Hi Marta, the regional sports and health authority is putting out a tender for body scanning scales, for its leisure centres and clinics. You stand on a round floor scale while an arm carries a depth camera round you, and staff follow your weight and shape over the months. We'd make 400 a year. Price counts most, then repair on site with hand tools. Aim for 1,900 euros a unit to build, and keep all tooling together under 130,000.

Users weigh up to 180 kg and are up to 1.9 m tall. Scan them from feet to shoulders in under a minute, and weigh them to 100 g. The step up should be 90 mm at most. Keep 350 mm free all round from the platform's centre, for elbows, and let everything turn inside a 1.5 m circle. Between users it stands no taller than 1.15 m. At night it goes under a bench with 200 mm of clearance, and one person carries it there, so 16 kg at most. If anything folds or comes apart for that, the joint has to take 25 N m when upright, because people will grab it. Nothing that moves may push anyone with more than 60 N, and the user must be able to stop it at once.

Floors are hard and flat, indoors. Use our stock 26 V adapter, and stay within 70 W. No lead may lie on the floor during a scan, and a busy day has 40 scans. As for means, we have the usual equipment maker's shop: assembly and wiring benches, sheet metal, a router, lathes, machining centres, printers and welding. Outside we can get castings, mouldings, extrusions, gears, springs, rubber, coatings and circuit boards.

---

**What the brief loads and limits**

1. **The load cases.** The user is 1,800 N, at worst near the rim. The arm carries only its own head. The shoulders of a 1.9 m person on the platform are about 1.64 m above the floor, so the lens must get there from a head parked below 1.15 m. Someone will also pull the mast: 25 N m at the fold is 15 N at the raised head.

**Keeping the arm out of the weight**

2. **The cells sit above the arm's bearing.** Cells in the feet would also weigh the arm, and the floor would change the reading as it turns. So a fixed hub rises through a 120 mm slewing ring and carries cell plate, four 200 kg cells, carrier and top plate. With 1,800 N at R200 in line with a cell, that cell takes 1,800/4 + 1,800 × 200/(2 × 128) = 1,856 N, only 5% inside its rating of 1,962 N, and more if the carrier bends. The most loaded of the hub's eight M5 screws at R27 sees 2 × 360 N m/(8 × 0.027 m) = 3.3 kN.

3. **A roller carries the arm's outer end.** Mast and head, estimated at 4.1 kg, stand 550 mm out. That puts the centre of mass some 200 mm out, beyond feet that end at R169.5, so a plain cantilever would tip the empty scale. A 50 mm polyurethane roller under the elbow, at R455, goes round with the arm.

**Reaching the shoulders from a low mast**

4. **Two moving tubes.** With one moving tube and 1,150 mm parked height, the fixed tube ends near 947 mm. Take off 234 mm for elbow and drive and 150 mm of overlap, and 563 mm of travel is left. The lens then stops at 1.6 m, too low. Two stages of 405 mm lift it from 0.91 to 1.72 m. At full height the guides are still 169 and 150 mm apart.

5. **One motor for both stages.** A 10 mm screw of 2 mm lead lifts the middle tube, and a toothed belt on that tube doubles the travel. A second motor would cost more and need power higher up. The inner stage with head, about 1.4 kg, counts double; with 0.65 kg of middle stage the nut carries 34 N. The drive could give 0.028 N m × 9 × 0.85 × 2π/0.002 m × 0.28 = 188 N; its current is limited to 80 N going up and 40 N going down. The screw holds without a brake: its lead angle is 4° against about 10° of friction, where a 4 mm lead has 8°, a thin margin.

6. **Tilt.** A worm gearmotor and a 54:17 gear pair give 0.02 × 50 × 0.4 × 54/17 = 1.3 N m. The head needs about 0.8 kg × 9.81 × 0.07 m = 0.55 N m.

**Going round a person**

7. **Orbit drive.** A 50:1 gearmotor rides on the rotor and walks round a fixed acetal ring of 136 teeth with a pinion of 17. It could give 0.08 N m × 50 × 8 × 0.45 = 14 N m. Bringing mast and head (1.2 kg m²) to 36°/s in half a second takes 1.5 N m. The clutch slips at 8 N m, which is 20 N at the innermost reach of the tilted head, R409.

8. **Battery on the rotor.** The adapter's lead would lie across the roller's track. The 21.6 V, 2.6 Ah pack holds 56 Wh, or 48 minutes at 70 W. The adapter only charges it, and the drives are off meanwhile.

9. **Stopping.** The drives run only while the fold is latched and the weight on the platform is steady. Stepping off stops all three motors.

**Folding by hand**

10. **A hinge, not a mast that lifts off,** which would need a plug in every cable. Two disc springs press friction linings with 2.8 kN: 2 × 2,800 × 0.35 × 0.0097 m = 19 N m. The retracted mast pulls with an estimated 16 to 17 N m, so it stays where it is left, by a thin margin that is to be tested. A second pair of linings must double the friction, or wear may drop it on a hand; folding gets heavier, and raising the mast then takes a foot on the platform, as 38 N m would tip the empty scale over its roller. How the second pair fits into the 44 mm knuckle is to be worked out. A sprung bolt shuts by itself at both ends. At 25 N m its 8.9 mm tip takes 1,150 N and bends at 56 MPa.

**Materials and processes at 400 a year**

11. **Moulds only for what shows.** Plinth, top plate, shroud, bezel and head shell are PC-ABS, and the diffuser is polycarbonate. They are large or double-curved. The tooling limit keeps nearly all other pieces to cut, printed or extruded stock.
    - **Extruded:** link and outer mast tube share one 78 × 50 oval with 2 mm wall, about 370 m a year. A sideways push that slips the clutch (15 N at 1.69 m above the link) twists the link with 25 N m, or 2 MPa. The sliding tubes have 1.5 mm walls and are anodised.
    - **Milled 6061:** chassis, carrier, cell plate, link root, elbows, knuckle, neck and mast foot. The leaf is 7075.
    - **Laser-cut:** rotor plate, yoke, head frame, battery strap, bearing retainer.
    - **Turned or hobbed:** hub, pins, axle, bolt and gears.
    - **Printed PA12:** mast collars, gear guard, cable clamp.
    - **Die-cut:** rubber feet.

12. **Guides that forgive extrusions.** Plugs and collars touch on two lands and two acetal set screws, adjusted to the tube at hand.

**Bought parts and wiring**

13. **Bought:** slewing ring, six-way slip ring, load cells, gearmotors, lead screw, belt, bearings, battery, camera and computer.

14. **Cables.** The slip ring passes the charge line, the weighing board's supply, two grounds and a data pair. The head's cord climbs the mast as a coil 307 mm long when closed. It is drawn out to 4.3 times that, and gripped at both ends.

**Assembly**

- Build slip ring, hub, slewing ring and ring gear on the chassis; add the plinth with its feet.
- Join shroud, link root, rotor plate, drive and motor board; screw them to the slewing ring and strap the battery on.
- Add link and lower elbow with roller and knuckle.
- Build the lift on the mast foot, slide the tubes over, add the upper elbow and pin it to the knuckle.
- Fit neck, head frame, face and shell.
- Plug in and clamp the cables, then add cell plate, carrier and top plate.

**Service**

- The top plate lifts off four magnets. Four shoulder screws free the carrier, and eight screws and two plugs free the cell plate. Battery and motor board then lie open.

**Check against the brief**

- 180 kg: met for the hub, whose screws see 3.3 kN where a countersunk M5 of grade 8.8 breaks at 9.1 kN; missed at the rim, where the scale can tip. The cell nearest a load on the rim is to be tested, as a bending carrier could take it past its rating. Rim stiffness is to be tested: the rim drops an estimated 2.5 mm under 1,800 N at R150. At R200 that grows to 2.5 × 200/150 = 3.3 mm, and the carrier's 3 mm edge, loaded 34 mm outside its deep ring, bends another 1,800 × 34³/(3 × 69,000 × 450) = 0.8 mm if 200 mm of it share the load. A plate at 80 mm, only 2.5 mm above the turning shroud, would rub. At 86 mm it has 8.5 mm there and 11 mm above the link, twice the estimated 4.1 mm.
- 100 g: to be tested.
- Feet to shoulders: shoulders met. Feet to be tested; at 38° of tilt the camera needs a half-field of about 29°.
- Under a minute: met; three turns take 30 s and the descent 16 s.
- Step: met, 86 mm.
- Free space: met, 409 mm.
- Turning circle: met, about 1.3 m.
- Parked height: met after a full scan, 1.02 m. Stepping off early leaves the head at up to 1.83 m; how it then comes down is to be worked out.
- Folded height: met, about 161 mm.
- 16 kg: estimated at 14 to 15 kg without the wider base and second roller below, to be weighed with them. There is no carrying handle; one must be added, near the point of balance.
- 25 N m: bolt and hinge pin have margin to the 205 MPa of stainless 303, with 56 MPa in the bolt and 1,150 × 17/4/91 = 54 MPa in the pin, which is hollow there for its M5 screw, plus 48 from the springs; the whole joint is to be tested.
- 60 N: missed where the descending head closes on the middle tube, and at the tilting head's lower rim. Met for other steady pushes; the first knock is to be tested. At its sides, level with the axle, that rim is only 22 mm in front of it, where the tilt motor's peak of 2.4 N m alone gives 109 N, and the 1.3 N m of point 6 give (1.3 + 0.55)/0.022 = 84 N with the head's weight. For 60 N the tilt must be limited to 0.7 N m; whether the head then still tilts is to be tested. Sideways, the clutch holds mast and head to 20 N. The low link can press a foot beside the shroud with 8/0.2 = 40 N, which leaves room for the clutch's scatter; a clutch of 20 N m would allow 100 N, and point 7 asks for only 1.5 N m plus drag. At the lift's full force the head could press down with (188 + 34)/2 = 111 N and up with (188 − 34)/2 = 77 N. The current limits of point 5 leave (40 + 34)/2 = 37 N down and (80 − 34)/2 = 23 N up. With half the friction in the nut, 40 N become 64 N, and the head presses down with 49 N. But a hand between the head and the end of the middle tube, which sinks at half the speed, is squeezed with the whole 40 + 34 = 74 N. For 60 N the limit going down must fall to 26 N, or to 16 N to allow for half the friction. Lowering alone takes about 34 × tan 6°/tan 14° = 14 N, so whether the lift then still runs is to be tested. The knock of link and descending head is to be tested too.
- Stop: missed. The stop button is on the link, not at hand height, and stopping by stepping off is to be tested. The user needs a second one in the hand, by fail-safe radio, at extra cost; which radio, and where its receiver sits in the stop circuit, is to be worked out.
- 26 V: not shown. The charge rail's diode leaves about 25.5 V for a pack that fills at 6 × 4.2 = 25.2 V; whether the charger must step up is to be worked out. 70 W: motors, camera, computer and speaker are rated at 51 W together; light ring and losses to be tested.
- 40 scans: 48 by energy; standby drain to be tested.
- No lead on the floor: met, as the drives are off while it is plugged in.
- Hand tools: met for battery, motors, camera and the main boards. Glued and pressed pieces are changed together with their neighbours.
- Cost and tooling: not costed. Parts and work must be priced against 1,900 euros, and moulds and three extrusion dies against 130,000, before any tool is ordered. One lift motor, one shared profile and six moulds serve them.

Weak spots I accept or change:
- A user with all their weight on the outer 30 mm of the rim can tip the scale. The feet must move out to R200, on a wider chassis and plinth. Over that longer span the chassis bends more, and the link turns only 1.5 mm above the plinth's rim, so the chassis's thickness is to be worked out.
- Stepping off leaves the mast raised, and the empty scale then falls to a sideways push of under 10 N at the head. Two rollers set wide apart must replace the one; their spread is to be worked out for the 15 N of point 1, and they add weight.
- The rigid roller needs a flat floor.
- A stalled descent can bow the slender bar that anchors the belt. It must be thicker; the size is to be worked out with its slots in the plugs. The bearing retainer stays flat: even 64 N over its 22 mm between screws give 64 × 22/4/2.4 = 147 MPa, under the 205 MPa of stainless 304, where the full 188 N would bend it.

The second linings, the stop in the hand, the wider base, the two rollers, the handle, the thicker belt bar, the way down after stepping off early and the lower limits for descent and tilt are not in the model that follows yet. All must be in before release, as without them someone could be hurt.

design.py (build123d, millimetres) builds the pieces and their assembly, and ends with product, the parts list, where each made piece names the folder of its shop programs. Its other words: bodies: what moves as one, the first standing still; joins: how the copies of a body hold; joints: a tree, each at 0 in the pose drawn; after: joints that move first; holds_by: the pair that keeps a setting, or hand, or load; stops: copies that meet at the end of a range; couples: gears, screws, belts and cables; springs: their two ends; cables: drawn only; order: each copy with the way it comes from, and how far; show: about six seconds of the product at work; in_place: wound, tied or threaded where it sits; carries: the load of its use; yearly: how many are made in a year; spec: the ratings, loads, sizes and flows of such a product; drives: what moves each axis; tools: tool points with their payload; unit: two parts of one bought reducer or screw. Part 1 of 4:

FILE: design.py
"""Body scanning scale: a fixed weighing platform, an orbiting arm, a folding three-stage mast and a tilting camera head."""

from math import acos, asin, copysign, cos, degrees, pi, radians, sin, sqrt, tan
from typing import NamedTuple

from build123d import *


# ---------------------------------------------------------------- the oval section of link, elbow and mast
OVAL_W, OVAL_END_R = 78, 20
OVAL_D = 50  # depth of the section
OVAL_END_X = OVAL_W / 2 - OVAL_END_R
OVAL_SIDE_R = (OVAL_END_X**2 + (OVAL_D / 2) ** 2 - OVAL_END_R**2) / (OVAL_D - 2 * OVAL_END_R)
TUBE_WALL, STAGE_WALL, STAGE_GAP = 2, 1.5, 1.5
MIDDLE_INSET = TUBE_WALL + STAGE_GAP
INNER_INSET = MIDDLE_INSET + STAGE_WALL + STAGE_GAP
SPIGOT_FIT, SPIGOT_PLAY, LEAD_IN = 0.05, 0.25, 0.6  # play of a spigot at its screws and on average, and the chamfer of spigots and seats
PRESS_FIT, BEARING_FIT = 0.02, 0.01  # by which the reamed seat of a dowel, and of a bearing, is under size

# ---------------------------------------------------------------- base
PLATFORM_D, PLATFORM_Z, PLATFORM_EDGE, PLATFORM_T = 400, 86, 6, 3  # high enough for the loaded rim to clear shroud and link
BOWL_R, BOWL_TOP, BOWL_BOTTOM = 198.5, 71.5, 19.5
BOWL_SIDE_R, BOWL_CORNER_R, BOWL_WALL, BOWL_DRAFT = 200, 15, 3, 1.5
BOWL_STEP_R, BOWL_FLANGE_R, BOWL_SCREW_R = 168.5, 152, 157.5  # inner step and flange
BOWL_HOLE, BOWL_FILLET, BOWL_NOTCH_W = 4.8, 2.5, 46  # M4 clearance to ISO 273 coarse, the step's inside corners, and the floor's gap under the link
PLINTH_R, PLINTH_TOP, PLINTH_WALL, PLINTH_DRAFT = 172.5, 17.5, 2, 2
FOOT_R, FOOT_H, FEET, FOOT_GAP = (157.5, 169.5), 3, 4, 4  # rubber arcs along the very edge of the plinth, the widest stance that it allows
INLET_ANGLE, INLET_Z = 112.5, 11  # supply socket behind the plinth
CHASSIS_R, CHASSIS_T, CHASSIS_Z, REGISTER = 169, 8, FOOT_H + PLINTH_WALL, 1
CHASSIS_TOP = CHASSIS_Z + CHASSIS_T
CHASSIS_WINDOW_R, CHASSIS_SPOKE, SPOKES, PLINTH_SCREW_R = (110, 156), 42, 8, 148
DUCT_W, DUCT_DEPTH, INLET_NOTCH_W, INLET_NOTCH_R = 7, 5.5, 18, 150  # way of the supply lead
SLEW_BORE, SLEW_OD, SLEW_RACE_R, SLEW_H, SLEW_INNER_R, SLEW_OUTER_R = 120, 170, 72.5, 12, 66, 79.5
SLEW_Z = CHASSIS_TOP - REGISTER
ROTOR_R, ROTOR_T, ROTOR_BORE, ROTOR_Z = 162.5, 5, 78, SLEW_Z + SLEW_H
ROTOR_TOP = ROTOR_Z + ROTOR_T
HUB_D, HUB_BORE, HUB_H, HUB_PILOT_D, HUB_PILOT_H, HUB_SCREW_R = 70, 26, 31, 34, 3, 27
SLIP_OD, SLIP_SPLIT, SLIP_SCREW_R, SLIP_LEAD_Z, HUB_NOTCH = 112, 6, 48, 16.5, (7, 8)
ORBIT_MODULE, RING_TEETH, PINION_TEETH, BACKLASH = 1.5, 136, 17, 0.12  # 8 to 1
RING_BORE, RING_PILOT_D, RING_T, RING_SCREW_R = 174, 180, 8, 94.5
ORBIT_X = ORBIT_MODULE * (RING_TEETH + PINION_TEETH) / 2
ORBIT_PINION = dict(module=ORBIT_MODULE, width=7.5, hub_d=18, length=14.5, bore=8, screw=4)
ORBIT_PINION_Z, ORBIT_PILOT_D = CHASSIS_TOP + 1, 30  # flush with its shaft's end, the pinion clears the chassis as that dishes under the user
HOME_R, HOME_ANGLE = 130, -45
CELL_PLATE_Z, CELL_BOSS_R, CELL_BOSS_H, CELL_PLATE_T = SLEW_Z + HUB_H, 68, 10, 6
CELL_ARM_W, CELL_ARM_R, CELL_WALL, CELL_WALL_H, CELL_WALL_FROM = 44, 144, 8, 7, 50
CELL_Z, CELL_H, CELL_W, CELL_FROM, CELL_TO = CELL_PLATE_Z + CELL_BOSS_H + CELL_PLATE_T, 8, 26, 62, 142
CELL_ANGLES, CELL_FIXED_R, CELL_FIXED_Y, CELL_LIVE_R, CELL_STOP_R = (45, 135, 225, 315), 76, 6.5, 128, 137
OVERLOAD_GAP = 0.7  # a cell bends 0.55 at its stop under its rated 200 kg
MOUNT_D, MOUNT_NECK, MOUNT_BORE, MOUNT_T, MOUNT_SQUEEZE, MOUNT_WEB = 17, 9, 6, 1.5, 0.2, 3.5  # the carrier floats on each cell between two bushes
CARRIER_R, CARRIER_RING_R, CARRIER_T, CARRIER_SKIN, CARRIER_RIB_W, CARRIER_PAD_W = 193.5, (150, 166), 20, 3, 16, 40
CARRIER_Z = PLATFORM_Z - PLATFORM_T - CARRIER_T
CARRIER_RIB_Z = CELL_Z + CELL_H + MOUNT_T - CARRIER_Z
PEG_D, KEY_PEG = 5, (0, 100)  # one peg centres the top plate and a second lets it on one way only
PLATE_MAGNET, PLATE_MAGNET_R, KEEPER_T = (10, 3), 144, 1  # four magnets hold it, so that it lifts off for service
BATTERY, BATTERY_Y, STRAP_W, STRAP_T, STRAP_SCREW_X = (112, 66, 20), -104, 30, 1, 65
PAD_T, PAD_FITTED = 2, 1.4  # foam under the battery

# ---------------------------------------------------------------- link and elbow
LINK_Z, MAST_Y, BEND_R, ELBOW_STRAIGHT = 44, 550, 95, 17
MITRE_GAP, SEAM_GAP, SEAM_INSET, SPIGOT_L = 1.5, 1.2, 1, 30
LINK_FROM, LINK_TO = 176, MAST_Y - BEND_R - ELBOW_STRAIGHT
ROOT_FOOT_W, ROOT_FOOT_T, ROOT_FROM, ROOT_COLLAR, ROOT_SPIGOT = 60, 12, 110, 6, 35
ROOT_FORK_X, ROOT_FORK_Y = (22, 38), (66, 132)  # two prongs carry the arm's moment right onto the slewing ring
ROOT_TUNNEL, ROOT_TUNNEL_Z = (36, 17), 52
ROOT_PIN, DIAMOND_D, DIAMOND_LAND, DIAMOND_W = (5, 16), 4.97, 0.8, 3  # a round pin places the root and a diamond pin clocks it; their distance may be 0.08 off
DIAMOND_COLLAR, DIAMOND_SEAT = (8, 2), (8.5, 2.3)  # the diamond pin's collar lies trapped between root and rotor plate
GRIP_Y, GRIP_SIZE, GRIP_SCREW_X = 136, (52, 10, 7), 21  # the clamp of the link's cables
LANES = {"stop": (-13, 3.5), "lift": (-6.5, 4.5), "power": (0, 3.5), "head": (7, 3.2)}  # their places there and their diameters
POWER_BUTTON_Y, STOP_BUTTON_Y, BUTTON_THREAD = 226, 250, (12, 0.75)
PIN_OFFSET = 27  # from the elbow's centre line in to the fold pin
PIN_REACH = (BEND_R - PIN_OFFSET) / sqrt(2)
FOLD_Y, FOLD_Z = MAST_Y - BEND_R + PIN_REACH, LINK_Z + BEND_R - PIN_REACH
FOLD_RANGE = 92.15  # the mast then lies on the rim of the top plate
ELBOW_TOP = LINK_Z + BEND_R + ELBOW_STRAIGHT
KNUCKLE_R, KNUCKLE_W, KNUCKLE_EDGE, NOTCH_TOP, NOTCH_W = 25, 44, 1, 32, 46.5
KNUCKLE_TAIL, KNUCKLE_TAIL_TOP, KNUCKLE_WEB, KNUCKLE_BASE = 40, -6, 14.5, -19.2
LEAF_W, LEAF_EYE_R, LEAF_FOOT_W, LEAF_FOOT_T, LEAF_RISER, LEAF_GUSSET_Z = 14, 13, 38, 6, (25.5, 41), 19
PIN_D, PIN_HEAD, PIN_SLOT, PIN_L, BUSH_OD = 10, (12.5, 3), 1.6, 32.5, 12
LINING_T, DISC_LUG, DISC_LUG_ANGLE, DISC_FIT = 1.5, (18, 9), -60, 0.03  # the fold's friction pack
PACK_X = LEAF_W / 2 + LINING_T
CUP_SPRING, CUP_FITTED, CUP_X, CUP_WASHER = (25, 12.2, 1.5), 1.65, 13, (25, 5.3, 2)  # two DIN 2093 A 25, each pressed 0.4 to 2.8 kN
UPRIGHT_STOPS = [(-26, 41), (26, 41)]  # set screws in the mitre, on which the mast stands with the bolt free in its seat
BOLT_X, BOLT_ANGLE, BOLT_D, BOLT_L, BOLT_TIP, BOLT_TRAVEL, BOLT_CUP = -15.3, 24, 12, 15, (9, 6.5), 7, (7, 9)
BOLT_MAGNET, BOLT_WALL_Y, FOLDED_SEAT = (10, 7, 3), 26, 3.5  # the magnet is glued in with its south pole toward the knob
SENSOR_R, SENSOR = 40, (5, 12)  # the latch switch faces that pole while the bolt is home, and the north pole once it is drawn or in the folded seat
SEAT_FLOAT, SEAT_DEPTH = 0.8, BOLT_TIP[1] + 1  # the upright seat is so much longer along the fold pin than wide, so that the bolt finds it whatever the lining's thickness
KNOB_R, KNOB_L = 54.3, 30  # DIN 464 M4 at the back of the upper elbow
LATCH_SPRING = dict(wire=0.6, outer=6.5, active_coils=8, free_length=24, fitted_length=BOLT_CUP[1] + BOLT_TRAVEL)
ROLLER_D, ROLLER_W, ROLLER_Y, ROLLER_AXLE = 50, 16, 455, (6, 32)
LOWER_WAY, UPPER_WAY, WAY_D = (28, 23, 49.5), (24.5, -5), 15  # cable bores in the elbows, which pass a JST PH 6 plug
MOTOR_WELL, MOTOR_WELL_INSET = 68, 8

# ---------------------------------------------------------------- mast
STROKE = 405  # of each stage
OUTER_TOP, COLLAR_H = 816, 5
OUTER_EDGE = 0.3  # the outer tube's sawn ends are broken by this much
OUTER_Z, MIDDLE_TOP, NECK_Z = ELBOW_TOP + SEAM_GAP, OUTER_TOP + COLLAR_H, OUTER_TOP + 2 * COLLAR_H
SLEEVE_L, SLEEVE_SLIT, SNAP_DROP, SNAP_HOLE, SNAP_ANGLES = 14, 12, 10, 5, (-15, 15)
# Each plug and collar stands clear of the raw extrusion but for two lands in front and two acetal screws behind, which are set to the tube at hand
GLIDE_RELIEF, GLIDE_FIT, GLIDE_L, GLIDE_DROP, GLIDE_ANGLES, LAND_ANGLES, LAND_R = 0.6, 0.02, 3, 5, (-45, 45), (135, 225), 10
MAST_FOOT_Z, MAST_FOOT_H = ELBOW_TOP + SPIGOT_L, 39
MAST_FOOT_TOP = MAST_FOOT_Z + MAST_FOOT_H
SCREW_X, SCREW_D, SCREW_LEAD, JOURNAL_D = 7.5, 10, 2, 6
THRUST_OD, THRUST_W, COUPLING_ROOM, LIFT_SCREW_PITCH = 13, 5, 14, 7.8  # two 686 bearings
RETAINER_T = 1.5
PLUG_H, PLUG_BAND, MIDDLE_PLUG_Z, NUT_D, NUT_L, NUT_SCREW_Y = 24, 6, 234, 14, 11, 10
INNER_PLUG_Z = MIDDLE_PLUG_Z + PLUG_H
MIDDLE_Z, INNER_Z = MIDDLE_PLUG_Z + PLUG_BAND, INNER_PLUG_Z + PLUG_BAND
BEAM_T, BEAM_W, BEAM_Z, BEAM_TOP, BEAM_SCREW_Z = 5, 16, 246, 720, 250
GUIDE_T, GUIDE_PLAY, GUIDE_END_X = 5, 0.3, 14  # the shoe that steadies the top of the beam in the inner tube
IDLER_Z, IDLER_R, IDLER_L, BELT_T, BELT_W, BELT_X = (256, 706), 6.1, 9.25, 0.7, 6, -9.75  # GT2 x 6; the teeth of belt and idlers are left off
IDLER_FLANGE_R, TAKE_UP = 9, 6  # the top idler shifts in a slot to tension the belt
BELT_PITCH, BELT_TOOTH, CLAMP_SLIT = 2, 1.2, 0.8
CLAMP_X, CLAMP_Y, CLAMP_H, CLAMP_SCREW_X, CLAMP_SLIT_X = (-20, -6.25), (2, 9.5), 14, -15, -13
TIE_CLAMP_Z, INNER_CLAMP_Z = 680, 273
TIE_W, TIE_T, TIE_X, TIE_Z, TIE_TOP = 12, 2, -14, 203, 689
TIE_BEVEL = 45  # the tie bar leans back under the belt's pull, and its bevelled top leads it into the inner plug as that comes down
COIL_X, COIL_R, COIL_CORD, COIL_ROOM, CORD_SLOT, LEADS_AT = 23.3, 4.9, LANES["head"][1], 15, (19.5, 8.6), (22.4, 1.5)
LOW_MAGNET, TOP_MAGNET, MAGNET_FLOOR = (-24, -7), (-24.5, 2), 1
NECK_W, NECK_D, NECK_FLARE, NECK_CAP, NECK_PLUG, BARREL_R = 52, 22, 3, 3, 36, 16
INNER_TOP, NECK_SCREW_Z, NECK_SCREW_ANGLES = NECK_Z - NECK_CAP, 796, (-10, 10)  # screws at the back
NECK_WAY, NECK_GRIP_Z, NECK_MOUTH_Z = (-8, -2), 5.5, 23  # the cord's bore, its grip and its mouth
NECK_CORD = (NECK_WAY[0], NECK_WAY[1] - (WAY_D - COIL_CORD) / 2)

# ---------------------------------------------------------------- head; depths are taken back from the face
HEAD_R, HEAD_Z, FACE_Y, BEZEL_DEPTH = 96.5, 923, 497, 14
LIGHT_R, LIGHT_T, WINDOW_R, WINDOW_T, WINDOW_DEPTH = (77.2, 87.8), 2.6, 72, 2, 1.2
LENS_X, LENS_Y, LENS_D, COLOUR_D, PROJECTOR = 27.5, -12, 7, 8, (11, 6)
SLOT_W, SLOT_FRONT, SLOT_TOP = 57, 3.8, -56
SHELL_WALL, SHELL_ARCS = 2.5, ((130, 15), (36, 60))  # the dome's side and corner, as radius and sweep
CHANNEL_DEPTH, CHANNEL_FILLET, DISH_T, APERTURE = 9, 1, 2.2, (76, 26)
TILT_DEPTH, TILT_DROP, TILT_RANGE = 36, 67, 38
TILT_STOP_R, TILT_STOP, TILT_LUG_R = 13, (3, 12), 15  # a dowel in the neck between two lugs of the yoke
GUARD_R, GUARD_WALL, GUARD_END_X, GUARD_GAP = 10.5, 2, 10, 0.7
TILT_Y, TILT_Z = FACE_Y + TILT_DEPTH, HEAD_Z - TILT_DROP
TILT_MODULE, SECTOR_TEETH, SECTOR_SPAN, SECTOR_T, SECTOR_HUB_R, MESH_ANGLE = 1, 54, 14, 6, 9, 20
TILT_CENTRES = TILT_MODULE * (SECTOR_TEETH + PINION_TEETH) / 2
TILT_PINION = dict(module=TILT_MODULE, width=7, hub_d=13, length=14, bore=6, screw=3)
PINION_DEPTH = TILT_DEPTH + TILT_CENTRES * sin(radians(MESH_ANGLE))
PINION_Y = TILT_CENTRES * cos(radians(MESH_ANGLE)) - TILT_DROP
AXLE_D, AXLE_END_X, TILT_BEARING = 8, 31.5, (16, 5)  # two F688 bearings
FRAME_R, FRAME_T, FRAME_DEPTH, FRAME_BOTTOM = 74, 2, 23, -38
FRAME_BACK = FRAME_DEPTH + FRAME_T
YOKE_T, YOKE_BEND_R, YOKE_INSIDE, YOKE_TOP, YOKE_EYE_R = 3, 3, 27.5, -1, 11
POSTS = [(side * x, y) for x, y in ((46, 50), (64, -22)) for side in (-1, 1)]  # the screws that close the head
CAMERA_Y, CAMERA_SCREWS, YOKE_SCREWS = -6, [(-16, -8), (16, -8)], [(-16, -30), (16, -30)]
TILT_MOTOR_SCREWS = [(x, y) for x in (-9, 9) for y in (-9, 24)]
COMPUTER_Y, STANDOFF_L, SPEAKER_D = 39, 6, 28
COMPUTER_SCREWS = [(x, COMPUTER_Y + y) for x in (-29, 29) for y in (-24.5, 24.5)]

# ---------------------------------------------------------------- boards: size, centre, and each socket's place and facing
BOARD_T, BOARD_EDGE, SPACER_H = 1.6, 4, 4
WEIGH_BOARD, WEIGH_AT = (76, 48), (0, -96, CELL_Z + SPACER_H)
WEIGH_SOCKETS = {"cell 1": (22, 24, 90), "inlet": (8, 24, 90), "slip ring": (-6, 24, 90), "cell 2": (-22, 24, 90), "cell 3": (-38, 0, 180), "cell 4": (38, 0, 0)}
MOTOR_BOARD, MOTOR_AT = (62, 108), (-112, 0, ROTOR_TOP + SPACER_H)
MOTOR_SOCKETS = {"orbit": (31, -34, 0), "slip ring": (31, -13, 0), "home": (31, 3, 0), "lift": (31, 20, 0), "limits": (31, 35, 0),
                 "head": (12, 54, 90), "power": (-2, 54, 90), "stop": (-14, 54, 90), "battery": (8, -54, 270)}
HEAD_BOARD, HEAD_AT = (80, 42), (-14, 22.5)
HEAD_SOCKETS = {"tilt": (-23, -16), "trunk": (-5, -16), "speaker": (9, -16), "light": (20, -16), "computer": (-14, 16)}
RING_BOARD_R, RING_SCREW_ANGLES, RING_LEAD_ANGLE = (78.9, 86.1), (90, 210, 330), 150
RING_MID_R = sum(RING_BOARD_R) / 2

# ---------------------------------------------------------------- holes
PITCH = {2: 0.4, 2.5: 0.45, 3: 0.5, 4: 0.7, 5: 0.8, 6: 1, 8: 1.25}
CLEARANCE = {2.5: 2.9, 3: 3.4, 4: 4.5, 5: 5.5, 6: 6.6}
SUNK_HEAD = 2.24  # head of an ISO 10642 screw, in diameters
POINT = 1 / tan(radians(59))  # height of a drill's point, in radii


class Holes(NamedTuple):
    """Like holes. Each place lies on the surface, with its z pointing out of the piece."""

    places: list
    d: float
    depth: float
    kind: str = "drilled"  # drilled, reamed, tapped or flat (a counterbore)
    blind: bool = False
    sink: float = 0
    pitch: float = 0

    @property
    def drilled_depth(self):
        return self.depth + 2 * self.pitch * self.blind


def clear(places, size, depth, sunk=False):
    return Holes(places, CLEARANCE[size], depth, sink=round(SUNK_HEAD * size, 2) * sunk)


def tapped(places, size, depth, blind=False, pitch=0, sink=0):
    return Holes(places, size, depth, "tapped", blind, sink, pitch or PITCH[size])


def facing(point, normal):
    return Plane(origin=point, z_dir=normal).location


def spots(points, z, way=1):
    return [facing((x, y, z), (0, 0, way)) for x, y in points]


def polar(r, angle, across=0):
    return (r * cos(radians(angle)) - across * sin(radians(angle)), r * sin(radians(angle)) + across * cos(radians(angle)))


def circle_of(r, count, first=0):
    return [polar(r, first + k * 360 / count) for k in range(count)]


def corners_of(size, centre=(0, 0)):
    return [(centre[0] + i * (size[0] / 2 - BOARD_EDGE), centre[1] + j * (size[1] / 2 - BOARD_EDGE)) for i in (-1, 1) for j in (-1, 1)]


def on_oval(angle, z, inset):
    """A place on the oval whose normal leans by angle from the back (0) toward +x; 90 and 270 are the ends, 180 the front."""
    normal = Vector(sin(radians(angle)), cos(radians(angle)), 0)
    if abs(normal.X) > OVAL_END_X / (OVAL_SIDE_R - OVAL_END_R):
        centre, radius = Vector(copysign(OVAL_END_X, normal.X), 0, z), OVAL_END_R
    else:
        centre, radius = Vector(0, copysign(OVAL_SIDE_R - OVAL_D / 2, -normal.Y), z), OVAL_SIDE_R
    return facing(centre + normal * (radius - inset), normal)


def drill(*sets):
    """Sinks sets of holes in the piece that is being built."""
    downward = dict(align=(Align.CENTER, Align.CENTER, Align.MAX), mode=Mode.SUBTRACT)
    for holes in sets:
        core = holes.d - holes.pitch
        under = lambda depth: Locations(*[place * Pos(0, 0, -depth) for place in holes.places])
        with under(0):
            Cylinder(holes.d / 2, holes.depth, **downward)
            if holes.sink:
                Cone(holes.d / 2, holes.sink / 2, (holes.sink - holes.d) / 2, **downward)
            if holes.blind and holes.pitch:
                Cylinder(core / 2, holes.drilled_depth, **downward)
        if holes.blind and holes.kind != "flat":
            with under(holes.drilled_depth):
                Cone(0, core / 2, core / 2 * POINT, **downward)


# ---------------------------------------------------------------- shared outlines
class Oval(BaseSketchObject):
    """The four-arc section of the arm, drawn in by inset all round and moved toward the back by shift."""

    def __init__(self, inset=0, shift=0, mode=Mode.ADD):
        lean = asin(OVAL_END_X / (OVAL_SIDE_R - OVAL_END_R))
        x, y = OVAL_END_X + (OVAL_END_R - inset) * sin(lean), (OVAL_END_R - inset) * cos(lean)
        a, b = OVAL_W / 2 - inset, OVAL_D / 2 - inset
        points = [(u, v + shift) for u, v in ((x, y), (0, b), (-x, y), (-a, 0), (-x, -y), (0, -b), (x, -y), (a, 0), (x, y))]
        super().__init__(Face(Wire([Edge.make_three_point_arc(*points[k : k + 3]) for k in (0, 2, 4, 6)])), mode=mode)


def spigot(bore, way=1):
    """The section that enters a raw bore. It lies against the wall that it is screwed to (1 the back, -1 the front), and leaves 0.5 for the extrusion's tolerance."""
    with BuildSketch() as section:
        Oval(bore + SPIGOT_PLAY, way * (SPIGOT_PLAY - SPIGOT_FIT))
    return section.sketch


class Gear(BaseSketchObject):
    """Involute teeth of 20 degrees, one of them on +x."""

    def __init__(self, module, teeth, mode=Mode.ADD):
        pitch_r = module * teeth / 2
        base, root, tip = pitch_r * cos(radians(20)), pitch_r - 1.25 * module, pitch_r + module
        involute = lambda r: tan(acos(base / r)) - acos(base / r)
        half = lambda r: degrees((pi * module / 2 - BACKLASH) / (2 * pitch_r) + involute(pitch_r) - involute(max(r, base)))
        flank = (max(root, base), pitch_r, tip)
        edges = []
        for k in range(teeth):
            at = lambda r, side, tooth=k: polar(r, tooth * 360 / teeth + side * half(r))
            edges += [Edge.make_three_point_arc(*[at(r, side) for r in flank]) for side in (-1, 1)]
            edges += [Edge.make_line(at(root, side), at(base, side)) for side in (-1, 1) if root < base]
            edges.append(Edge.make_three_point_arc(at(tip, -1), at(tip, 0), at(tip, 1)))
            edges.append(Edge.make_line(at(root, 1), at(root, -1, k + 1)))
        super().__init__(Face(Wire(edges)), mode=mode)


class Span(BaseSketchObject):
    """A rectangle between two x and two y, with round corners if r is given."""

    def __init__(self, xs, ys, r=0, mode=Mode.ADD):
        face = Face.make_rect(abs(xs[1] - xs[0]), abs(ys[1] - ys[0])).moved(Pos(sum(xs) / 2, sum(ys) / 2))
        super().__init__(face.fillet_2d(r, face.vertices()) if r else face, mode=mode)


def half_section(points):
    """A closed outline of (radius, height) corners, to be revolved about z."""
    with BuildSketch(Plane.XZ) as outline:
        Polygon(*points, align=None)
    return outline.sketch


def sleeve(outer_d, bore, low, high):
    return half_section([(bore / 2, low), (outer_d / 2, low), (outer_d / 2, high), (bore / 2, high)])


def level(z):
    return Plane.XY.offset(z)


def side(x):
    return Plane.YZ.offset(x)


def rim(part, axis, end):
    """The outer edges of the flat face that lies furthest along an axis (end -1) or against it (end 0)."""
    return [edge for face in part.faces().filter_by(axis).group_by(axis)[end] for edge in face.outer_wire().edges()]


def near(shapes, *points):
    return [min(shapes, key=lambda shape: (shape.center() - Vector(point)).length) for point in points]


# ================================================================ the fixed base
PLINTH_SCREWS = circle_of(PLINTH_SCREW_R, SPOKES)
HUB_SCREWS, SLEW_INNER_SCREWS, SLEW_OUTER_SCREWS = circle_of(HUB_SCREW_R, 8), circle_of(SLEW_INNER_R, 8), circle_of(SLEW_OUTER_R, 8, 22.5)
RING_SCREWS, SLIP_SCREWS = circle_of(RING_SCREW_R, 8), circle_of(SLIP_SCREW_R, 3, 60)
PLINTH_H = PLINTH_TOP - FOOT_H
INLET = facing((*polar(PLINTH_R - (PLINTH_TOP - INLET_Z) * tan(radians(PLINTH_DRAFT)), INLET_ANGLE), INLET_Z - FOOT_H), (*polar(1, INLET_ANGLE), -tan(radians(PLINTH_DRAFT))))
PLINTH_HOLES = {"supply socket": Holes([INLET], 8.2, 3)}


def make_plinth(drilled=True):
    lean = tan(radians(PLINTH_DRAFT))
    outer, inner = (PLINTH_R - PLINTH_H * lean, 0), (PLINTH_R - PLINTH_WALL - (PLINTH_H - PLINTH_WALL) * lean, PLINTH_WALL)
    with BuildPart() as plinth:
        with BuildSketch(Plane.XZ) as tray:
            Polygon((0, 0), outer, (PLINTH_R, PLINTH_H), (PLINTH_R - PLINTH_WALL, PLINTH_H), inner, (0, PLINTH_WALL), align=None)
            fillet(near(tray.vertices(), outer), 2.5)
            fillet(near(tray.vertices(), inner), 0.6)
        revolve(axis=Axis.Z)
        drill(clear(spots(PLINTH_SCREWS, PLINTH_WALL), 4, PLINTH_WALL))
        if drilled:
            drill(*PLINTH_HOLES.values())
    return plinth.part


def foot_outline():
    with BuildSketch() as arc:
        Circle(FOOT_R[1])
        Circle(FOOT_R[0], mode=Mode.SUBTRACT)
        Span((FOOT_GAP / 2, PLINTH_R), (FOOT_GAP / 2, PLINTH_R), mode=Mode.INTERSECT)
    return arc.sketch


def make_foot():
    with BuildPart() as foot:
        extrude(foot_outline(), FOOT_H)
    return foot.part


CHASSIS_TOP_HOLES = {
    "ring gear": tapped(spots(RING_SCREWS, CHASSIS_T), 3, CHASSIS_T),
    "plinth": tapped(spots(PLINTH_SCREWS, CHASSIS_T), 4, CHASSIS_T),
    "home magnet": Holes(spots([polar(HOME_R, HOME_ANGLE)], CHASSIS_T), 6.1, 3, "flat", True),
}
CHASSIS_UNDER_HOLES = {
    "hub": clear(spots(HUB_SCREWS, 0, -1), 5, CHASSIS_T, True),
    "slewing ring": clear(spots(SLEW_INNER_SCREWS, 0, -1), 4, CHASSIS_T, True),
    "slip ring": clear(spots(SLIP_SCREWS, 0, -1), 3, CHASSIS_T, True),
}


def chassis_outline():
    """A disc with a notch for the supply socket, and windows between the spokes that carry its rim."""
    with BuildSketch() as windows:
        Circle(CHASSIS_WINDOW_R[1])
        Circle(CHASSIS_WINDOW_R[0], mode=Mode.SUBTRACT)
        with PolarLocations(0, SPOKES // 2, 0, 180):
            Rectangle(2 * CHASSIS_R, CHASSIS_SPOKE, mode=Mode.SUBTRACT)
        fillet(windows.vertices(), 8)
    with BuildSketch() as outline:
        Circle(CHASSIS_R)
        Circle(HUB_BORE / 2, mode=Mode.SUBTRACT)
        add([face for face in windows.faces() if face.distance_to((*polar(HOME_R, INLET_ANGLE), 0)) > 1], mode=Mode.SUBTRACT)
        with Locations(Rot(0, 0, INLET_ANGLE)):
            Span((INLET_NOTCH_R, PLINTH_R + 5), (-INLET_NOTCH_W / 2, INLET_NOTCH_W / 2), 7, mode=Mode.SUBTRACT)
    return outline.sketch


def chassis_registers():
    """Shallow seats that centre hub, slewing ring and ring gear."""
    with BuildSketch(level(CHASSIS_T)) as seats:
        Circle(RING_PILOT_D / 2)
        Circle(SLEW_BORE / 2 - 0.02, mode=Mode.SUBTRACT)
        Circle(HUB_D / 2)
    return seats.sketch


def chassis_duct():
    with BuildSketch(level(CHASSIS_T)) as duct:
        with Locations(Rot(0, 0, INLET_ANGLE)):
            Span((0, CHASSIS_R - 7), (-DUCT_W / 2, DUCT_W / 2))
    return duct.sketch


def make_chassis():
    with BuildPart() as chassis:
        extrude(chassis_outline(), CHASSIS_T)
        extrude(chassis_registers(), REGISTER, dir=(0, 0, -1), mode=Mode.SUBTRACT)
        extrude(chassis_duct(), DUCT_DEPTH, dir=(0, 0, -1), mode=Mode.SUBTRACT)
        drill(*CHASSIS_TOP_HOLES.values(), *CHASSIS_UNDER_HOLES.values())
    return chassis.part


HUB_R, HUB_PILOT_R = HUB_D / 2 - 0.03, HUB_PILOT_D / 2 - 0.1
HUB_PROFILE = [(HUB_R - 0.3, 0), (HUB_R, 0.3), (HUB_R, HUB_H - 0.3), (HUB_R - 0.3, HUB_H), (HUB_PILOT_R, HUB_H),
               (HUB_PILOT_R, HUB_H + HUB_PILOT_H - LEAD_IN), (HUB_PILOT_R - LEAD_IN, HUB_H + HUB_PILOT_H)]
HUB_LEAD_ANGLE = INLET_ANGLE + 180
HUB_HOLES = {
    "chassis": tapped(spots(HUB_SCREWS, 0, -1), 5, 11, True),
    "cell plate": tapped(spots(HUB_SCREWS, HUB_H), 5, 12, True),
}


def hub_notch():
    """Open below, so that the hub goes down over the slip ring's lead."""
    with BuildSketch() as notch:
        with Locations(Rot(0, 0, HUB_LEAD_ANGLE)):
            Span((0, HUB_R + HUB_NOTCH[0]), (-HUB_NOTCH[0] / 2, HUB_NOTCH[0] / 2))
    return notch.sketch


def make_hub():
    with BuildPart() as hub:
        revolve(half_section([(HUB_BORE / 2, 0), *HUB_PROFILE, (HUB_BORE / 2, HUB_H + HUB_PILOT_H)]), Axis.Z)
        extrude(hub_notch(), HUB_NOTCH[1], dir=(0, 0, 1), mode=Mode.SUBTRACT)
        drill(*HUB_HOLES.values())
    return hub.part


RING_GEAR_HOLES = {"chassis": clear(spots(RING_SCREWS, RING_T), 3, RING_T, True)}
RING_PILOT_R, RING_PILOT_H = RING_PILOT_D / 2 - 0.05, REGISTER - 0.2


def make_ring_gear():
    with BuildPart() as gear:
        with BuildSketch():
            Gear(ORBIT_MODULE, RING_TEETH)
            Circle(RING_BORE / 2, mode=Mode.SUBTRACT)
        extrude(amount=RING_T)
        revolve(sleeve(2 * RING_PILOT_R, RING_BORE, -RING_PILOT_H, 0), Axis.Z)
        drill(*RING_GEAR_HOLES.values())
    return gear.part


CELL_FIXED_SCREWS = [polar(CELL_FIXED_R, angle, y) for angle in CELL_ANGLES for y in (-CELL_FIXED_Y, CELL_FIXED_Y)]
CELL_LIVE_SCREWS, CELL_STOPS = ([polar(r, angle) for angle in CELL_ANGLES] for r in (CELL_LIVE_R, CELL_STOP_R))
CELL_FLOOR = CELL_BOSS_H + CELL_PLATE_T
CELL_PLATE_HOLES = {
    "hub": clear(spots(HUB_SCREWS, CELL_FLOOR), 5, CELL_FLOOR, True),
    "cells": clear(spots(CELL_FIXED_SCREWS, CELL_BOSS_H, -1), 5, CELL_PLATE_T, True),
    "overload stops": tapped(spots(CELL_STOPS, CELL_FLOOR), 5, CELL_PLATE_T),
    "board": tapped(spots(corners_of(WEIGH_BOARD, WEIGH_AT), CELL_FLOOR), 3, CELL_PLATE_T),
}


def cell_plate_outline():
    """A disc with four arms for the cells, and a shelf for the weighing board."""
    width, far = WEIGH_BOARD[0] + 4, WEIGH_AT[1] - WEIGH_BOARD[1] / 2 - 2
    with BuildSketch() as outline:
        Circle(CELL_BOSS_R + 2)
        with PolarLocations(0, 2, CELL_ANGLES[0], 180):
            Rectangle(2 * CELL_ARM_R, CELL_ARM_W)
        Span((-width / 2, width / 2), (far, 0))
        fillet(outline.vertices().filter_by(lambda v: Vector(v).length < CELL_LIVE_R), 8.5)
        with Locations(WEIGH_AT[:2]):
            RectangleRounded(width - 26, WEIGH_BOARD[1] - 14, 8.5, mode=Mode.SUBTRACT)
    return outline.sketch


def cell_walls():
    """A wall on each side of each cell stiffens its arm out to the overload stop."""
    with BuildSketch(level(CELL_FLOOR)) as walls:
        with PolarLocations(0, len(CELL_ANGLES), CELL_ANGLES[0]):
            for way in (-1, 1):
                Span((CELL_WALL_FROM, CELL_ARM_R), (way * CELL_ARM_W / 2, way * (CELL_ARM_W / 2 - CELL_WALL)))
    return walls.sketch


def make_cell_plate():
    with BuildPart() as plate:
        extrude(level(CELL_BOSS_H) * cell_plate_outline(), CELL_PLATE_T, dir=(0, 0, 1))
        with BuildSketch():
            Circle(CELL_BOSS_R)
        extrude(amount=CELL_BOSS_H)
        extrude(cell_walls(), CELL_WALL_H, dir=(0, 0, 1))
        drill(Holes(spots([(0, 0)], CELL_FLOOR), HUB_PILOT_D, CELL_FLOOR), *CELL_PLATE_HOLES.values())
    return plate.part


PLATE_MAGNETS, MAGNET_SEAT, PEGS = circle_of(PLATE_MAGNET_R, 4), PLATE_MAGNET[1] + KEEPER_T + 0.1, [(0, 0), KEY_PEG]
CARRIER_HOLES = {
    "seats of the mounts": Holes(spots(CELL_LIVE_SCREWS, CARRIER_T), MOUNT_D + 1, CARRIER_T - CARRIER_RIB_Z - MOUNT_WEB, "flat", True),
    "mounts": Holes(spots(CELL_LIVE_SCREWS, CARRIER_T), MOUNT_NECK, CARRIER_T - CARRIER_RIB_Z),
    "pegs": Holes(spots(PEGS, CARRIER_T), PEG_D + 0.2, CARRIER_T - CARRIER_RIB_Z),
    "magnets": Holes(spots(PLATE_MAGNETS, CARRIER_T), PLATE_MAGNET[0] + 0.2, MAGNET_SEAT, blind=True),
}


def carrier_pockets():
    """Four fields inside the deep ring. They leave a cross of ribs that widens over the cells, and bosses for the magnets."""
    half_rib = [(0, CARRIER_RIB_W / 2), (80, CARRIER_RIB_W / 2), (CELL_LIVE_R - 12, CARRIER_PAD_W / 2), (CARRIER_R, CARRIER_PAD_W / 2)]
    with BuildSketch() as fields:
        Circle(CARRIER_RING_R[0])
        with PolarLocations(0, len(CELL_ANGLES), CELL_ANGLES[0]):
            Polygon(*[(x, -y) for x, y in half_rib], *half_rib[::-1], align=None, mode=Mode.SUBTRACT)
        with Locations(*PLATE_MAGNETS):
            Circle(PLATE_MAGNET[0] - 1, mode=Mode.SUBTRACT)
        fillet(fields.vertices(), 8.5)
    return fields.sketch


def make_carrier():
    with BuildPart() as carrier:
        with BuildSketch():
            Circle(CARRIER_RING_R[1])
        extrude(amount=CARRIER_T)
        with BuildSketch(level(CARRIER_T)):
            Circle(CARRIER_R)
        extrude(amount=-CARRIER_SKIN)
        with BuildSketch():
            Circle(CARRIER_RING_R[0])
        extrude(amount=CARRIER_RIB_Z, mode=Mode.SUBTRACT)
        extrude(carrier_pockets(), CARRIER_T - CARRIER_SKIN, dir=(0, 0, 1), mode=Mode.SUBTRACT)
        drill(*CARRIER_HOLES.values())
    return carrier.part


def make_top_plate():
    r, under = PLATFORM_D / 2, PLATFORM_EDGE - PLATFORM_T
    with BuildPart() as plate:
        with BuildSketch(Plane.XZ) as lid:
            Polygon((0, under), (r - 2.9, under), (r - 2.7, 0), (r, 0), (r - 0.2, PLATFORM_EDGE), (0, PLATFORM_EDGE), align=None)
            fillet(near(lid.vertices(), (r, PLATFORM_EDGE)), 3)
            fillet(near(lid.vertices(), (r - 2.9, under)), 0.8)
        revolve(axis=Axis.Z)
        with Locations(*PEGS):
            Cone(PEG_D / 2 - 0.3, PEG_D / 2 - 0.1, under, align=(Align.CENTER, Align.CENTER, Align.MIN))
    return plate.part


def board_outline(size):
    with BuildSketch() as outline:
        RectangleRounded(*size, 2)
        with Locations(*corners_of(size)):
            Circle(1.6, mode=Mode.SUBTRACT)
    return outline.sketch


def make_weighing_board():
    with BuildPart() as board:
        extrude(board_outline(WEIGH_BOARD), BOARD_T)
    return board.part


# ================================================================ the rotor
BOWL_SCREWS = circle_of(BOWL_SCREW_R, 6)
ROOT_SCREWS, ROOT_DOWELS = [(x, y) for x in (-20, 20) for y in (120, 151)], [(0, 120), (0, 151)]
ORBIT_MOTOR_SCREWS = [(ORBIT_X + x, y) for x in (-26, 26) for y in (-21, 21)]
STRAP_SCREWS = [(x, BATTERY_Y) for x in (-STRAP_SCREW_X, STRAP_SCREW_X)]
SLIP_LEAD_ANGLE, SLIP_LEAD_SLOT = 210, (20, 13)  # passes a JST PH 7 plug
SLIP_LEAD_AT, FORK_SCREWS = polar(50, SLIP_LEAD_ANGLE), SLEW_OUTER_SCREWS[1:3]
ROTOR_HOLES = {
    "slewing ring": clear(spots([spot for spot in SLEW_OUTER_SCREWS if spot not in FORK_SCREWS], ROTOR_T), 4, ROTOR_T, True),
    "fork": clear(spots(FORK_SCREWS, ROTOR_T), 4, ROTOR_T),
    "slip ring": clear(spots(SLIP_SCREWS, ROTOR_T), 3, ROTOR_T, True),
    "link root": clear(spots(ROOT_SCREWS, 0, -1), 6, ROTOR_T, True),
    "dowels": Holes(spots(ROOT_DOWELS, ROTOR_T), ROOT_PIN[0], ROTOR_T, "reamed"),
    "shroud, gearmotor and strap": tapped(spots(BOWL_SCREWS + ORBIT_MOTOR_SCREWS + STRAP_SCREWS, ROTOR_T), 4, ROTOR_T),
    "board": tapped(spots(corners_of(MOTOR_BOARD, MOTOR_AT), ROTOR_T), 3, ROTOR_T),
    "home switch": tapped(spots([polar(HOME_R, HOME_ANGLE)], ROTOR_T), 8, ROTOR_T, pitch=1),
}


def rotor_outline():
    with BuildSketch() as outline:
        Circle(ROTOR_R)
        Circle(ROTOR_BORE / 2, mode=Mode.SUBTRACT)
        with Locations((ORBIT_X, 0)):
            Circle(ORBIT_PILOT_D / 2 + 0.4, mode=Mode.SUBTRACT)  # the gearmotor shifts here to set the backlash
        with Locations(SLIP_LEAD_AT):
            SlotOverall(*SLIP_LEAD_SLOT, rotation=SLIP_LEAD_ANGLE + 90, mode=Mode.SUBTRACT)
        Span((ORBIT_X - 24, ORBIT_X + 4), (27, 86), 4, mode=Mode.SUBTRACT)  # the orbit motor hangs through here
        Span((-128, -94), (-38, 38), 10, mode=Mode.SUBTRACT)
        Span((-44, 44), (-138, -96), 10, mode=Mode.SUBTRACT)
        with Locations(*[polar(120, angle) for angle in (140, 222)]):
            Circle(13, mode=Mode.SUBTRACT)
    return outline.sketch


def make_rotor_plate():
    with BuildPart() as plate:
        extrude(rotor_outline(), ROTOR_T)
        drill(*ROTOR_HOLES.values())
    return plate.part


def bowl_section(inset):
    """Half the section of the solid bowl, drawn in by inset; z = 0 is its underside."""
    height = BOWL_TOP - BOWL_BOTTOM
    turn = degrees(asin((height + BOWL_SIDE_R * sin(radians(BOWL_DRAFT)) - BOWL_CORNER_R) / (BOWL_SIDE_R - BOWL_CORNER_R)))
    centre = Vector(BOWL_R, height) - Vector(polar(BOWL_SIDE_R, -BOWL_DRAFT))
    corner = centre + Vector(polar(BOWL_SIDE_R - BOWL_CORNER_R, -turn))
    with BuildSketch(Plane.XZ) as outline:
        with BuildLine():
            wall = CenterArc(centre, BOWL_SIDE_R - inset, -turn, turn - BOWL_DRAFT)
            heel = CenterArc(corner, BOWL_CORNER_R - inset, -90, 90 - turn)
            Polyline(wall @ 1, ((wall @ 1).X, height + inset + 1), (0, height + inset + 1), (0, inset), heel @ 0)
        make_face()
        Span((0, BOWL_R + 1), (height + inset / 3, 2 * height), mode=Mode.SUBTRACT)
    return outline.sketch


BOWL_FLANGE_Z = ROTOR_TOP - BOWL_BOTTOM
LINK_PORT = (140, 230, 0.6, 0.8)  # the link's opening: from, to, play a side, and the slide's taper a side


def link_port():
    """The link's oval, opened square through the floor so that the floor ends at its full thickness."""
    start, end, play, taper = LINK_PORT
    with BuildPart() as port:
        for y, gap in ((start, play), (end, play + taper)):
            with BuildSketch(Plane(origin=(0, y, LINK_Z - BOWL_BOTTOM), x_dir=(1, 0, 0), z_dir=(0, -1, 0))):
                Oval(-gap)
                Span((-BOWL_NOTCH_W / 2 - gap, BOWL_NOTCH_W / 2 + gap), (-OVAL_D / 2 - 1 - gap, 0))
        loft(ruled=True)
    return port.part


def make_shroud():
    step, top = BOWL_STEP_R - BOWL_WALL, BOWL_FLANGE_Z + BOWL_WALL
    under_flange, shoulder = (step - 0.4, BOWL_FLANGE_Z), (BOWL_STEP_R - 0.4, top)
    with BuildPart() as shroud:
        with BuildSketch(Plane.XZ) as wall:
            add(Plane.XZ.to_local_coords(bowl_section(0)))
            add(Plane.XZ.to_local_coords(bowl_section(BOWL_WALL)), mode=Mode.SUBTRACT)
            Polygon((0, 1), (BOWL_STEP_R, 1), shoulder, (0, top), align=None)
            Polygon((0, -1), (step, -1), under_flange, (BOWL_FLANGE_R, BOWL_FLANGE_Z), (BOWL_FLANGE_R - 0.2, top + 1), (0, top + 1), align=None, mode=Mode.SUBTRACT)
            fillet(near(wall.vertices(), under_flange, (BOWL_STEP_R, BOWL_WALL)), BOWL_FILLET)
            fillet(near(wall.vertices(), shoulder, (step, 0)), BOWL_FILLET + BOWL_WALL)
        revolve(axis=Axis.Z)
        add(link_port(), mode=Mode.SUBTRACT)
        drill(Holes(spots(BOWL_SCREWS, top), BOWL_HOLE, BOWL_WALL))
    return shroud.part


def pinion_holes(module, width, hub_d, length, bore, screw):
    return {"set screw": tapped([facing((hub_d / 2, 0, (width + length) / 2), (1, 0, 0))], screw, hub_d / 2 - 1)}


def pinion(module, width, hub_d, length, bore, screw):
    with BuildPart() as wheel:
        with BuildSketch():
            Gear(module, PINION_TEETH)
        extrude(amount=width)
        revolve(half_section([(0, width), (hub_d / 2, width), (hub_d / 2, length - 0.3), (hub_d / 2 - 0.3, length), (0, length)]), Axis.Z)
        drill(Holes(spots([(0, 0)], length), bore, length, sink=bore + 0.6), *pinion_holes(module, width, hub_d, length, bore, screw).values())
    return wheel.part


def make_orbit_pinion():
    return pinion(**ORBIT_PINION)


def make_motor_board():
    with BuildPart() as board:
        extrude(board_outline(MOTOR_BOARD), BOARD_T)
    return board.part


STRAP_LEG_X, STRAP_END_X, STRAP_BEND_R = BATTERY[0] / 2 + 0.3, STRAP_SCREW_X + 7, 1


def make_battery_strap():
    high, t, x = BATTERY[2] + PAD_FITTED, STRAP_T, STRAP_LEG_X
    with BuildPart() as strap:
        with BuildSketch(Plane.XZ) as hat:
            Polygon((0, high), (x, high), (x, 0), (STRAP_END_X, 0), (STRAP_END_X, t), (x + t, t), (x + t, high + t), (0, high + t), align=None)
            fillet(near(hat.vertices(), (x, high), (x + t, t)), STRAP_BEND_R)
            fillet(near(hat.vertices(), (x, 0), (x + t, high + t)), STRAP_BEND_R + t)
            mirror(about=Plane.YZ)
        extrude(amount=STRAP_W / 2, both=True)
        drill(clear(spots([(-STRAP_SCREW_X, 0), (STRAP_SCREW_X, 0)], t), 4, t))
    return strap.part


# The link root and the link tube are drawn along z; ALONG_LINK lays them outward, their backs to the floor.
ALONG_LINK = Location((0, LINK_FROM, LINK_Z), (-90, 0, 0))
TUBE_SCREW_ANGLES, ROOT_TUBE_SCREW_Z = (-13, 13), (12, 27)
SPIGOT_SINK = 5.4  # clears the cone of a flush M4 where it comes through the tube
ELBOW_SCREW_Z = (9, 22)  # from the elbow's shoulder
LINK_L = LINK_TO - LINK_FROM
ROOT_SOLE = LINK_Z - ROTOR_TOP
ROOT_PLAN = Plane(origin=(0, ROOT_SOLE, -LINK_FROM), x_dir=(1, 0, 0), z_dir=(0, -1, 0))  # the rotor plate's top face, as the root sees it
GRIP_SCREWS = [(x, GRIP_Y) for x in (-GRIP_SCREW_X, GRIP_SCREW_X)]


def under_root(points):
    return [ROOT_PLAN.location * place for place in spots(points, 0, -1)]


ROOT_HOLES = {
    "rotor plate": tapped(under_root(ROOT_SCREWS), 6, ROOT_FOOT_T),
    "dowels": Holes(under_root(ROOT_DOWELS), ROOT_PIN[0] - PRESS_FIT, ROOT_FOOT_T, "reamed"),
    "slewing ring": clear(under_root(FORK_SCREWS), 4, ROOT_FOOT_T),
    "cable clamp": tapped(under_root(GRIP_SCREWS), 3, ROOT_FOOT_T),
    "link tube": tapped([on_oval(a, z, TUBE_WALL + SPIGOT_FIT) for a in TUBE_SCREW_ANGLES for z in ROOT_TUBE_SCREW_Z], 4, 10, True, sink=SPIGOT_SINK),
}
ROOT_SOLE_HOLES = {"seat of the diamond pin": Holes(under_root(ROOT_DOWELS[1:]), *DIAMOND_SEAT, "flat", True)}

def root_foot():
    """The foot's plan: narrow where it passes the shroud, and forked inside."""
    (inner, outer), (tip, shoulder), half = ROOT_FORK_X, ROOT_FORK_Y, ROOT_FOOT_W / 2
    right = [(inner, ROOT_FROM), (inner, tip), (outer, tip), (outer, shoulder), (half, shoulder + 10), (half, LINK_FROM - ROOT_COLLAR)]
    with BuildSketch(ROOT_PLAN) as foot:
        Polygon(*right, *[(-x, y) for x, y in right[::-1]], align=None)
        fillet(foot.vertices().filter_by(lambda v: v.Y < shoulder + 11), 6.5)
    return foot.sketch


def root_tunnel():
    with BuildSketch(level(-ROOT_COLLAR)) as tunnel:
        with Locations((0, LINK_Z - ROOT_TUNNEL_Z)):
            SlotOverall(*ROOT_TUNNEL)
    return tunnel.sketch


def make_link_root():
    with BuildPart() as root:
        extrude(spigot(TUBE_WALL), ROOT_SPIGOT, dir=(0, 0, 1))
        chamfer(rim(root, Axis.Z, -1), LEAD_IN)
        with BuildSketch():
            Oval()
        extrude(amount=-ROOT_COLLAR)
        extrude(root_foot(), ROOT_FOOT_T, dir=ROOT_PLAN.z_dir)
        extrude(root_tunnel(), ROOT_COLLAR + ROOT_SPIGOT, mode=Mode.SUBTRACT)
        drill(*ROOT_SOLE_HOLES.values(), *ROOT_HOLES.values())
    return root.part


def make_cable_clamp():
    """A bridge that presses each cable onto the root's foot, so that no pull reaches the motor board's plugs."""
    with BuildPart() as clamp:
        with BuildSketch(Plane.XZ):
            Span((-GRIP_SIZE[0] / 2, GRIP_SIZE[0] / 2), (0, GRIP_SIZE[2]))
            for x, d in LANES.values():
                with Locations((x, 0)):
                    SlotOverall(2 * d - 0.6, d, rotation=90, mode=Mode.SUBTRACT)
        extrude(amount=GRIP_SIZE[1] / 2, both=True)
        drill(clear(spots([(x, 0) for x, _ in GRIP_SCREWS], GRIP_SIZE[2]), 3, GRIP_SIZE[2]))
    return clamp.part


def oval_tube(inset, wall, length, holes):
    with BuildPart() as tube:
        with BuildSketch():
            Oval(inset)
            Oval(inset + wall, mode=Mode.SUBTRACT)
        extrude(amount=length)
        drill(*holes.values())
    return tube.part


LINK_HOLES = {
    "root and elbow": clear([on_oval(a, z, 0) for a in TUBE_SCREW_ANGLES for z in (*ROOT_TUBE_SCREW_Z, *[LINK_L - z for z in ELBOW_SCREW_Z])], 4, TUBE_WALL + 0.5, True),
    "buttons": tapped([on_oval(180, y - LINK_FROM, 0) for y in (POWER_BUTTON_Y, STOP_BUTTON_Y)], BUTTON_THREAD[0], TUBE_WALL + 0.5, pitch=BUTTON_THREAD[1]),
}


def make_link_tube():
    return oval_tube(0, TUBE_WALL, LINK_L, LINK_HOLES)


# ================================================================ the elbow; its pieces have their origin on the fold pin
# Knuckle and leaf are drawn square to the mitre: y runs back along it, z up into the mast.
MITRE = Rot(-45, 0, 0)
BEND_AXIS = Axis((0, -PIN_REACH, PIN_REACH), (1, 0, 0))
UPPER_END = Pos(0, MAST_Y - FOLD_Y, ELBOW_TOP - FOLD_Z)  # the shoulders of the two spigots, z along the tube and y to the outside of the bend
LOWER_END = Location((0, LINK_TO - FOLD_Y, LINK_Z - FOLD_Z), (90, 0, 180))
KNUCKLE_SCREWS, KNUCKLE_FRONT_SCREW, LEAF_SCREWS = [(-15.5, 35.5), (15.5, 35.5)], (0, 6), [(x, y) for x in (-13, 13) for y in (10, 20.5)]
LOWER_NOTCH = ((-KNUCKLE_W / 2 - 0.3, KNUCKLE_W / 2 + 0.3), (-30, 43.5))
ROLLER_WELLS = ((53, 40), (42, 43.5), (36, 51.5))  # width and height above the floor of the roller's stepped well, which is shut off from the cables
LOWER_DUCT = ((-22, OVAL_W / 2 + 8), (41.5, 58))  # across, and above the floor
AXLE_WAY = (10.8, 52, 29)  # width, reach behind the roller and height above the floor


def on_bolt(r, angle=BOLT_ANGLE, way=1):
    """A place on the latch bolt's line, so far from the fold pin; its z points outward, or with way -1 at the pin."""
    return facing((BOLT_X, *polar(r, angle)), (0, *polar(way, angle)))


def elbow_skin(end, sweep, shoulder):
    """Half the bend, from the mitre gap to its spigot."""
    with BuildPart() as skin:
        with BuildSketch(Plane(end).offset(-ELBOW_STRAIGHT)) as start:
            Oval()
        extrude(amount=ELBOW_STRAIGHT)
        revolve(start.sketch, BEND_AXIS if sweep > 0 else -BEND_AXIS, abs(sweep))
        split(bisect_by=Plane(MITRE).offset(MITRE_GAP / 2 * (-1 if sweep > 0 else 1)), keep=Keep.BOTTOM if sweep > 0 else Keep.TOP)
        if shoulder:
            with BuildSketch(Plane(end)):
                Oval(SEAM_INSET)
            extrude(amount=shoulder)
        extrude(Plane(end) * spigot(TUBE_WALL), SPIGOT_L, dir=Plane(end).z_dir)
        chamfer(rim(skin, Axis(end.position, Plane(end).z_dir), -1), LEAD_IN)
    return skin.part


def elbow_tube_holes(end, depth, blind):
    return tapped([end * on_oval(a, z, TUBE_WALL + SPIGOT_FIT) for a in TUBE_SCREW_ANGLES for z in ELBOW_SCREW_Z], 4, depth, blind, sink=SPIGOT_SINK)


LOWER_END_HOLES = {
    "roller axle": Holes([LOWER_END * Pos(0, LINK_Z - ROLLER_D / 2, SPIGOT_L)], ROLLER_AXLE[0], 65, "reamed", True),
    "cable bore": Holes([LOWER_END * Pos(-LOWER_WAY[0], LINK_Z - LOWER_WAY[2], 0)], WAY_D, 59.5, blind=True),
}
LOWER_MITRE_HOLES = {
    "cable bore": Holes([MITRE * Pos(*LOWER_WAY[:2], -MITRE_GAP / 2)], WAY_D, 38, blind=True, sink=WAY_D + 2.5),
    "upright stops": tapped([MITRE * place for place in spots(UPRIGHT_STOPS, -MITRE_GAP / 2)], 4, 5.6, True),
    "knuckle": tapped([MITRE * place for place in spots([*KNUCKLE_SCREWS, KNUCKLE_FRONT_SCREW], -KNUCKLE_R)], 5, 12.5, True),
}
LOWER_JIG_HOLES = {
    "link tube": elbow_tube_holes(LOWER_END, 9, True),
    "roller axle": tapped([LOWER_END * on_oval(0, -4, 0)], 3, 5),
}


def knuckle_notch():
    with BuildSketch(Plane(MITRE)) as notch:
        Span(*LOWER_NOTCH, 4.2)
    return notch.sketch


def roller_well(width):
    with BuildSketch(level(-FOLD_Z)) as well:
        with Locations((0, ROLLER_Y - FOLD_Y)):
            RectangleRounded(width, ROLLER_W + 2, 5.2)
    return well.sketch


def axle_way():
    """The roller's axle is drawn out backward through here, with the arm in place."""
    width, reach, _ = AXLE_WAY
    with BuildSketch(level(-FOLD_Z)) as way:
        Span((-width / 2, width / 2), (ROLLER_Y - FOLD_Y + ROLLER_AXLE[1] / 2, ROLLER_Y - FOLD_Y + reach), 5.2)
    return way.sketch


def lower_duct():
    """The spigot is hollowed to its shoulder, and lets the cables into their bore."""
    across, heights = LOWER_DUCT
    with BuildSketch(Plane(LOWER_END)) as duct:
        Span([-x for x in across], [LINK_Z - z for z in heights], 6.5)
    return duct.sketch


def make_lower_elbow():
    with BuildPart() as elbow:
        add(elbow_skin(LOWER_END, 45, 0))
        extrude(knuckle_notch(), -KNUCKLE_R, mode=Mode.SUBTRACT)
        for width, height in ROLLER_WELLS:
            extrude(roller_well(width), height, mode=Mode.SUBTRACT)
        extrude(axle_way(), AXLE_WAY[2], mode=Mode.SUBTRACT)
        extrude(lower_duct(), SPIGOT_L, mode=Mode.SUBTRACT)
        drill(*LOWER_END_HOLES.values(), *LOWER_MITRE_HOLES.values(), *LOWER_JIG_HOLES.values())
    return elbow.part


UPPER_END_HOLES = {"cable bore": Holes([UPPER_END * Pos(*UPPER_WAY, SPIGOT_L)], WAY_D, MOTOR_WELL + 31.5, blind=True)}
UPPER_MITRE_HOLES = {
    "leaf": tapped([MITRE * place for place in spots(LEAF_SCREWS, NOTCH_TOP, -1)], 4, 9, True),
    "mouth for the cables": Holes([MITRE * facing((25, 21.5, MITRE_GAP / 2), (0, 0, -1))], WAY_D, 3, sink=WAY_D + 4.5),
}
BOLT_BORE = Holes([MITRE * on_bolt(KNUCKLE_R, way=-1)], BOLT_D, BOLT_L + BOLT_TRAVEL, "bored")
UPPER_JIG_HOLES = {
    "outer tube": elbow_tube_holes(UPPER_END, MOTOR_WELL_INSET - TUBE_WALL + 0.5, False),
    "knob": clear([MITRE * on_bolt(KNUCKLE_R + BOLT_BORE.depth, way=-1)], 4, KNOB_R + 2 - KNUCKLE_R - BOLT_BORE.depth),
}


def upper_pocket():
    """Room for knuckle, leaf and cables; the back left corner stays solid and guides the latch bolt."""
    riser = -LEAF_W / 2 - 0.5
    with BuildSketch(Plane(MITRE)) as pocket:
        Oval(5, PIN_OFFSET - 2.5)
        Span((-NOTCH_W / 2, NOTCH_W / 2), (-30, PIN_OFFSET))
        Span((-OVAL_W, riser), (BOLT_WALL_Y, OVAL_W), mode=Mode.SUBTRACT)
        fillet(near(pocket.vertices(), (riser, 2 * PIN_OFFSET), (-OVAL_W / 2, BOLT_WALL_Y)), 4.2)
    return pocket.sketch
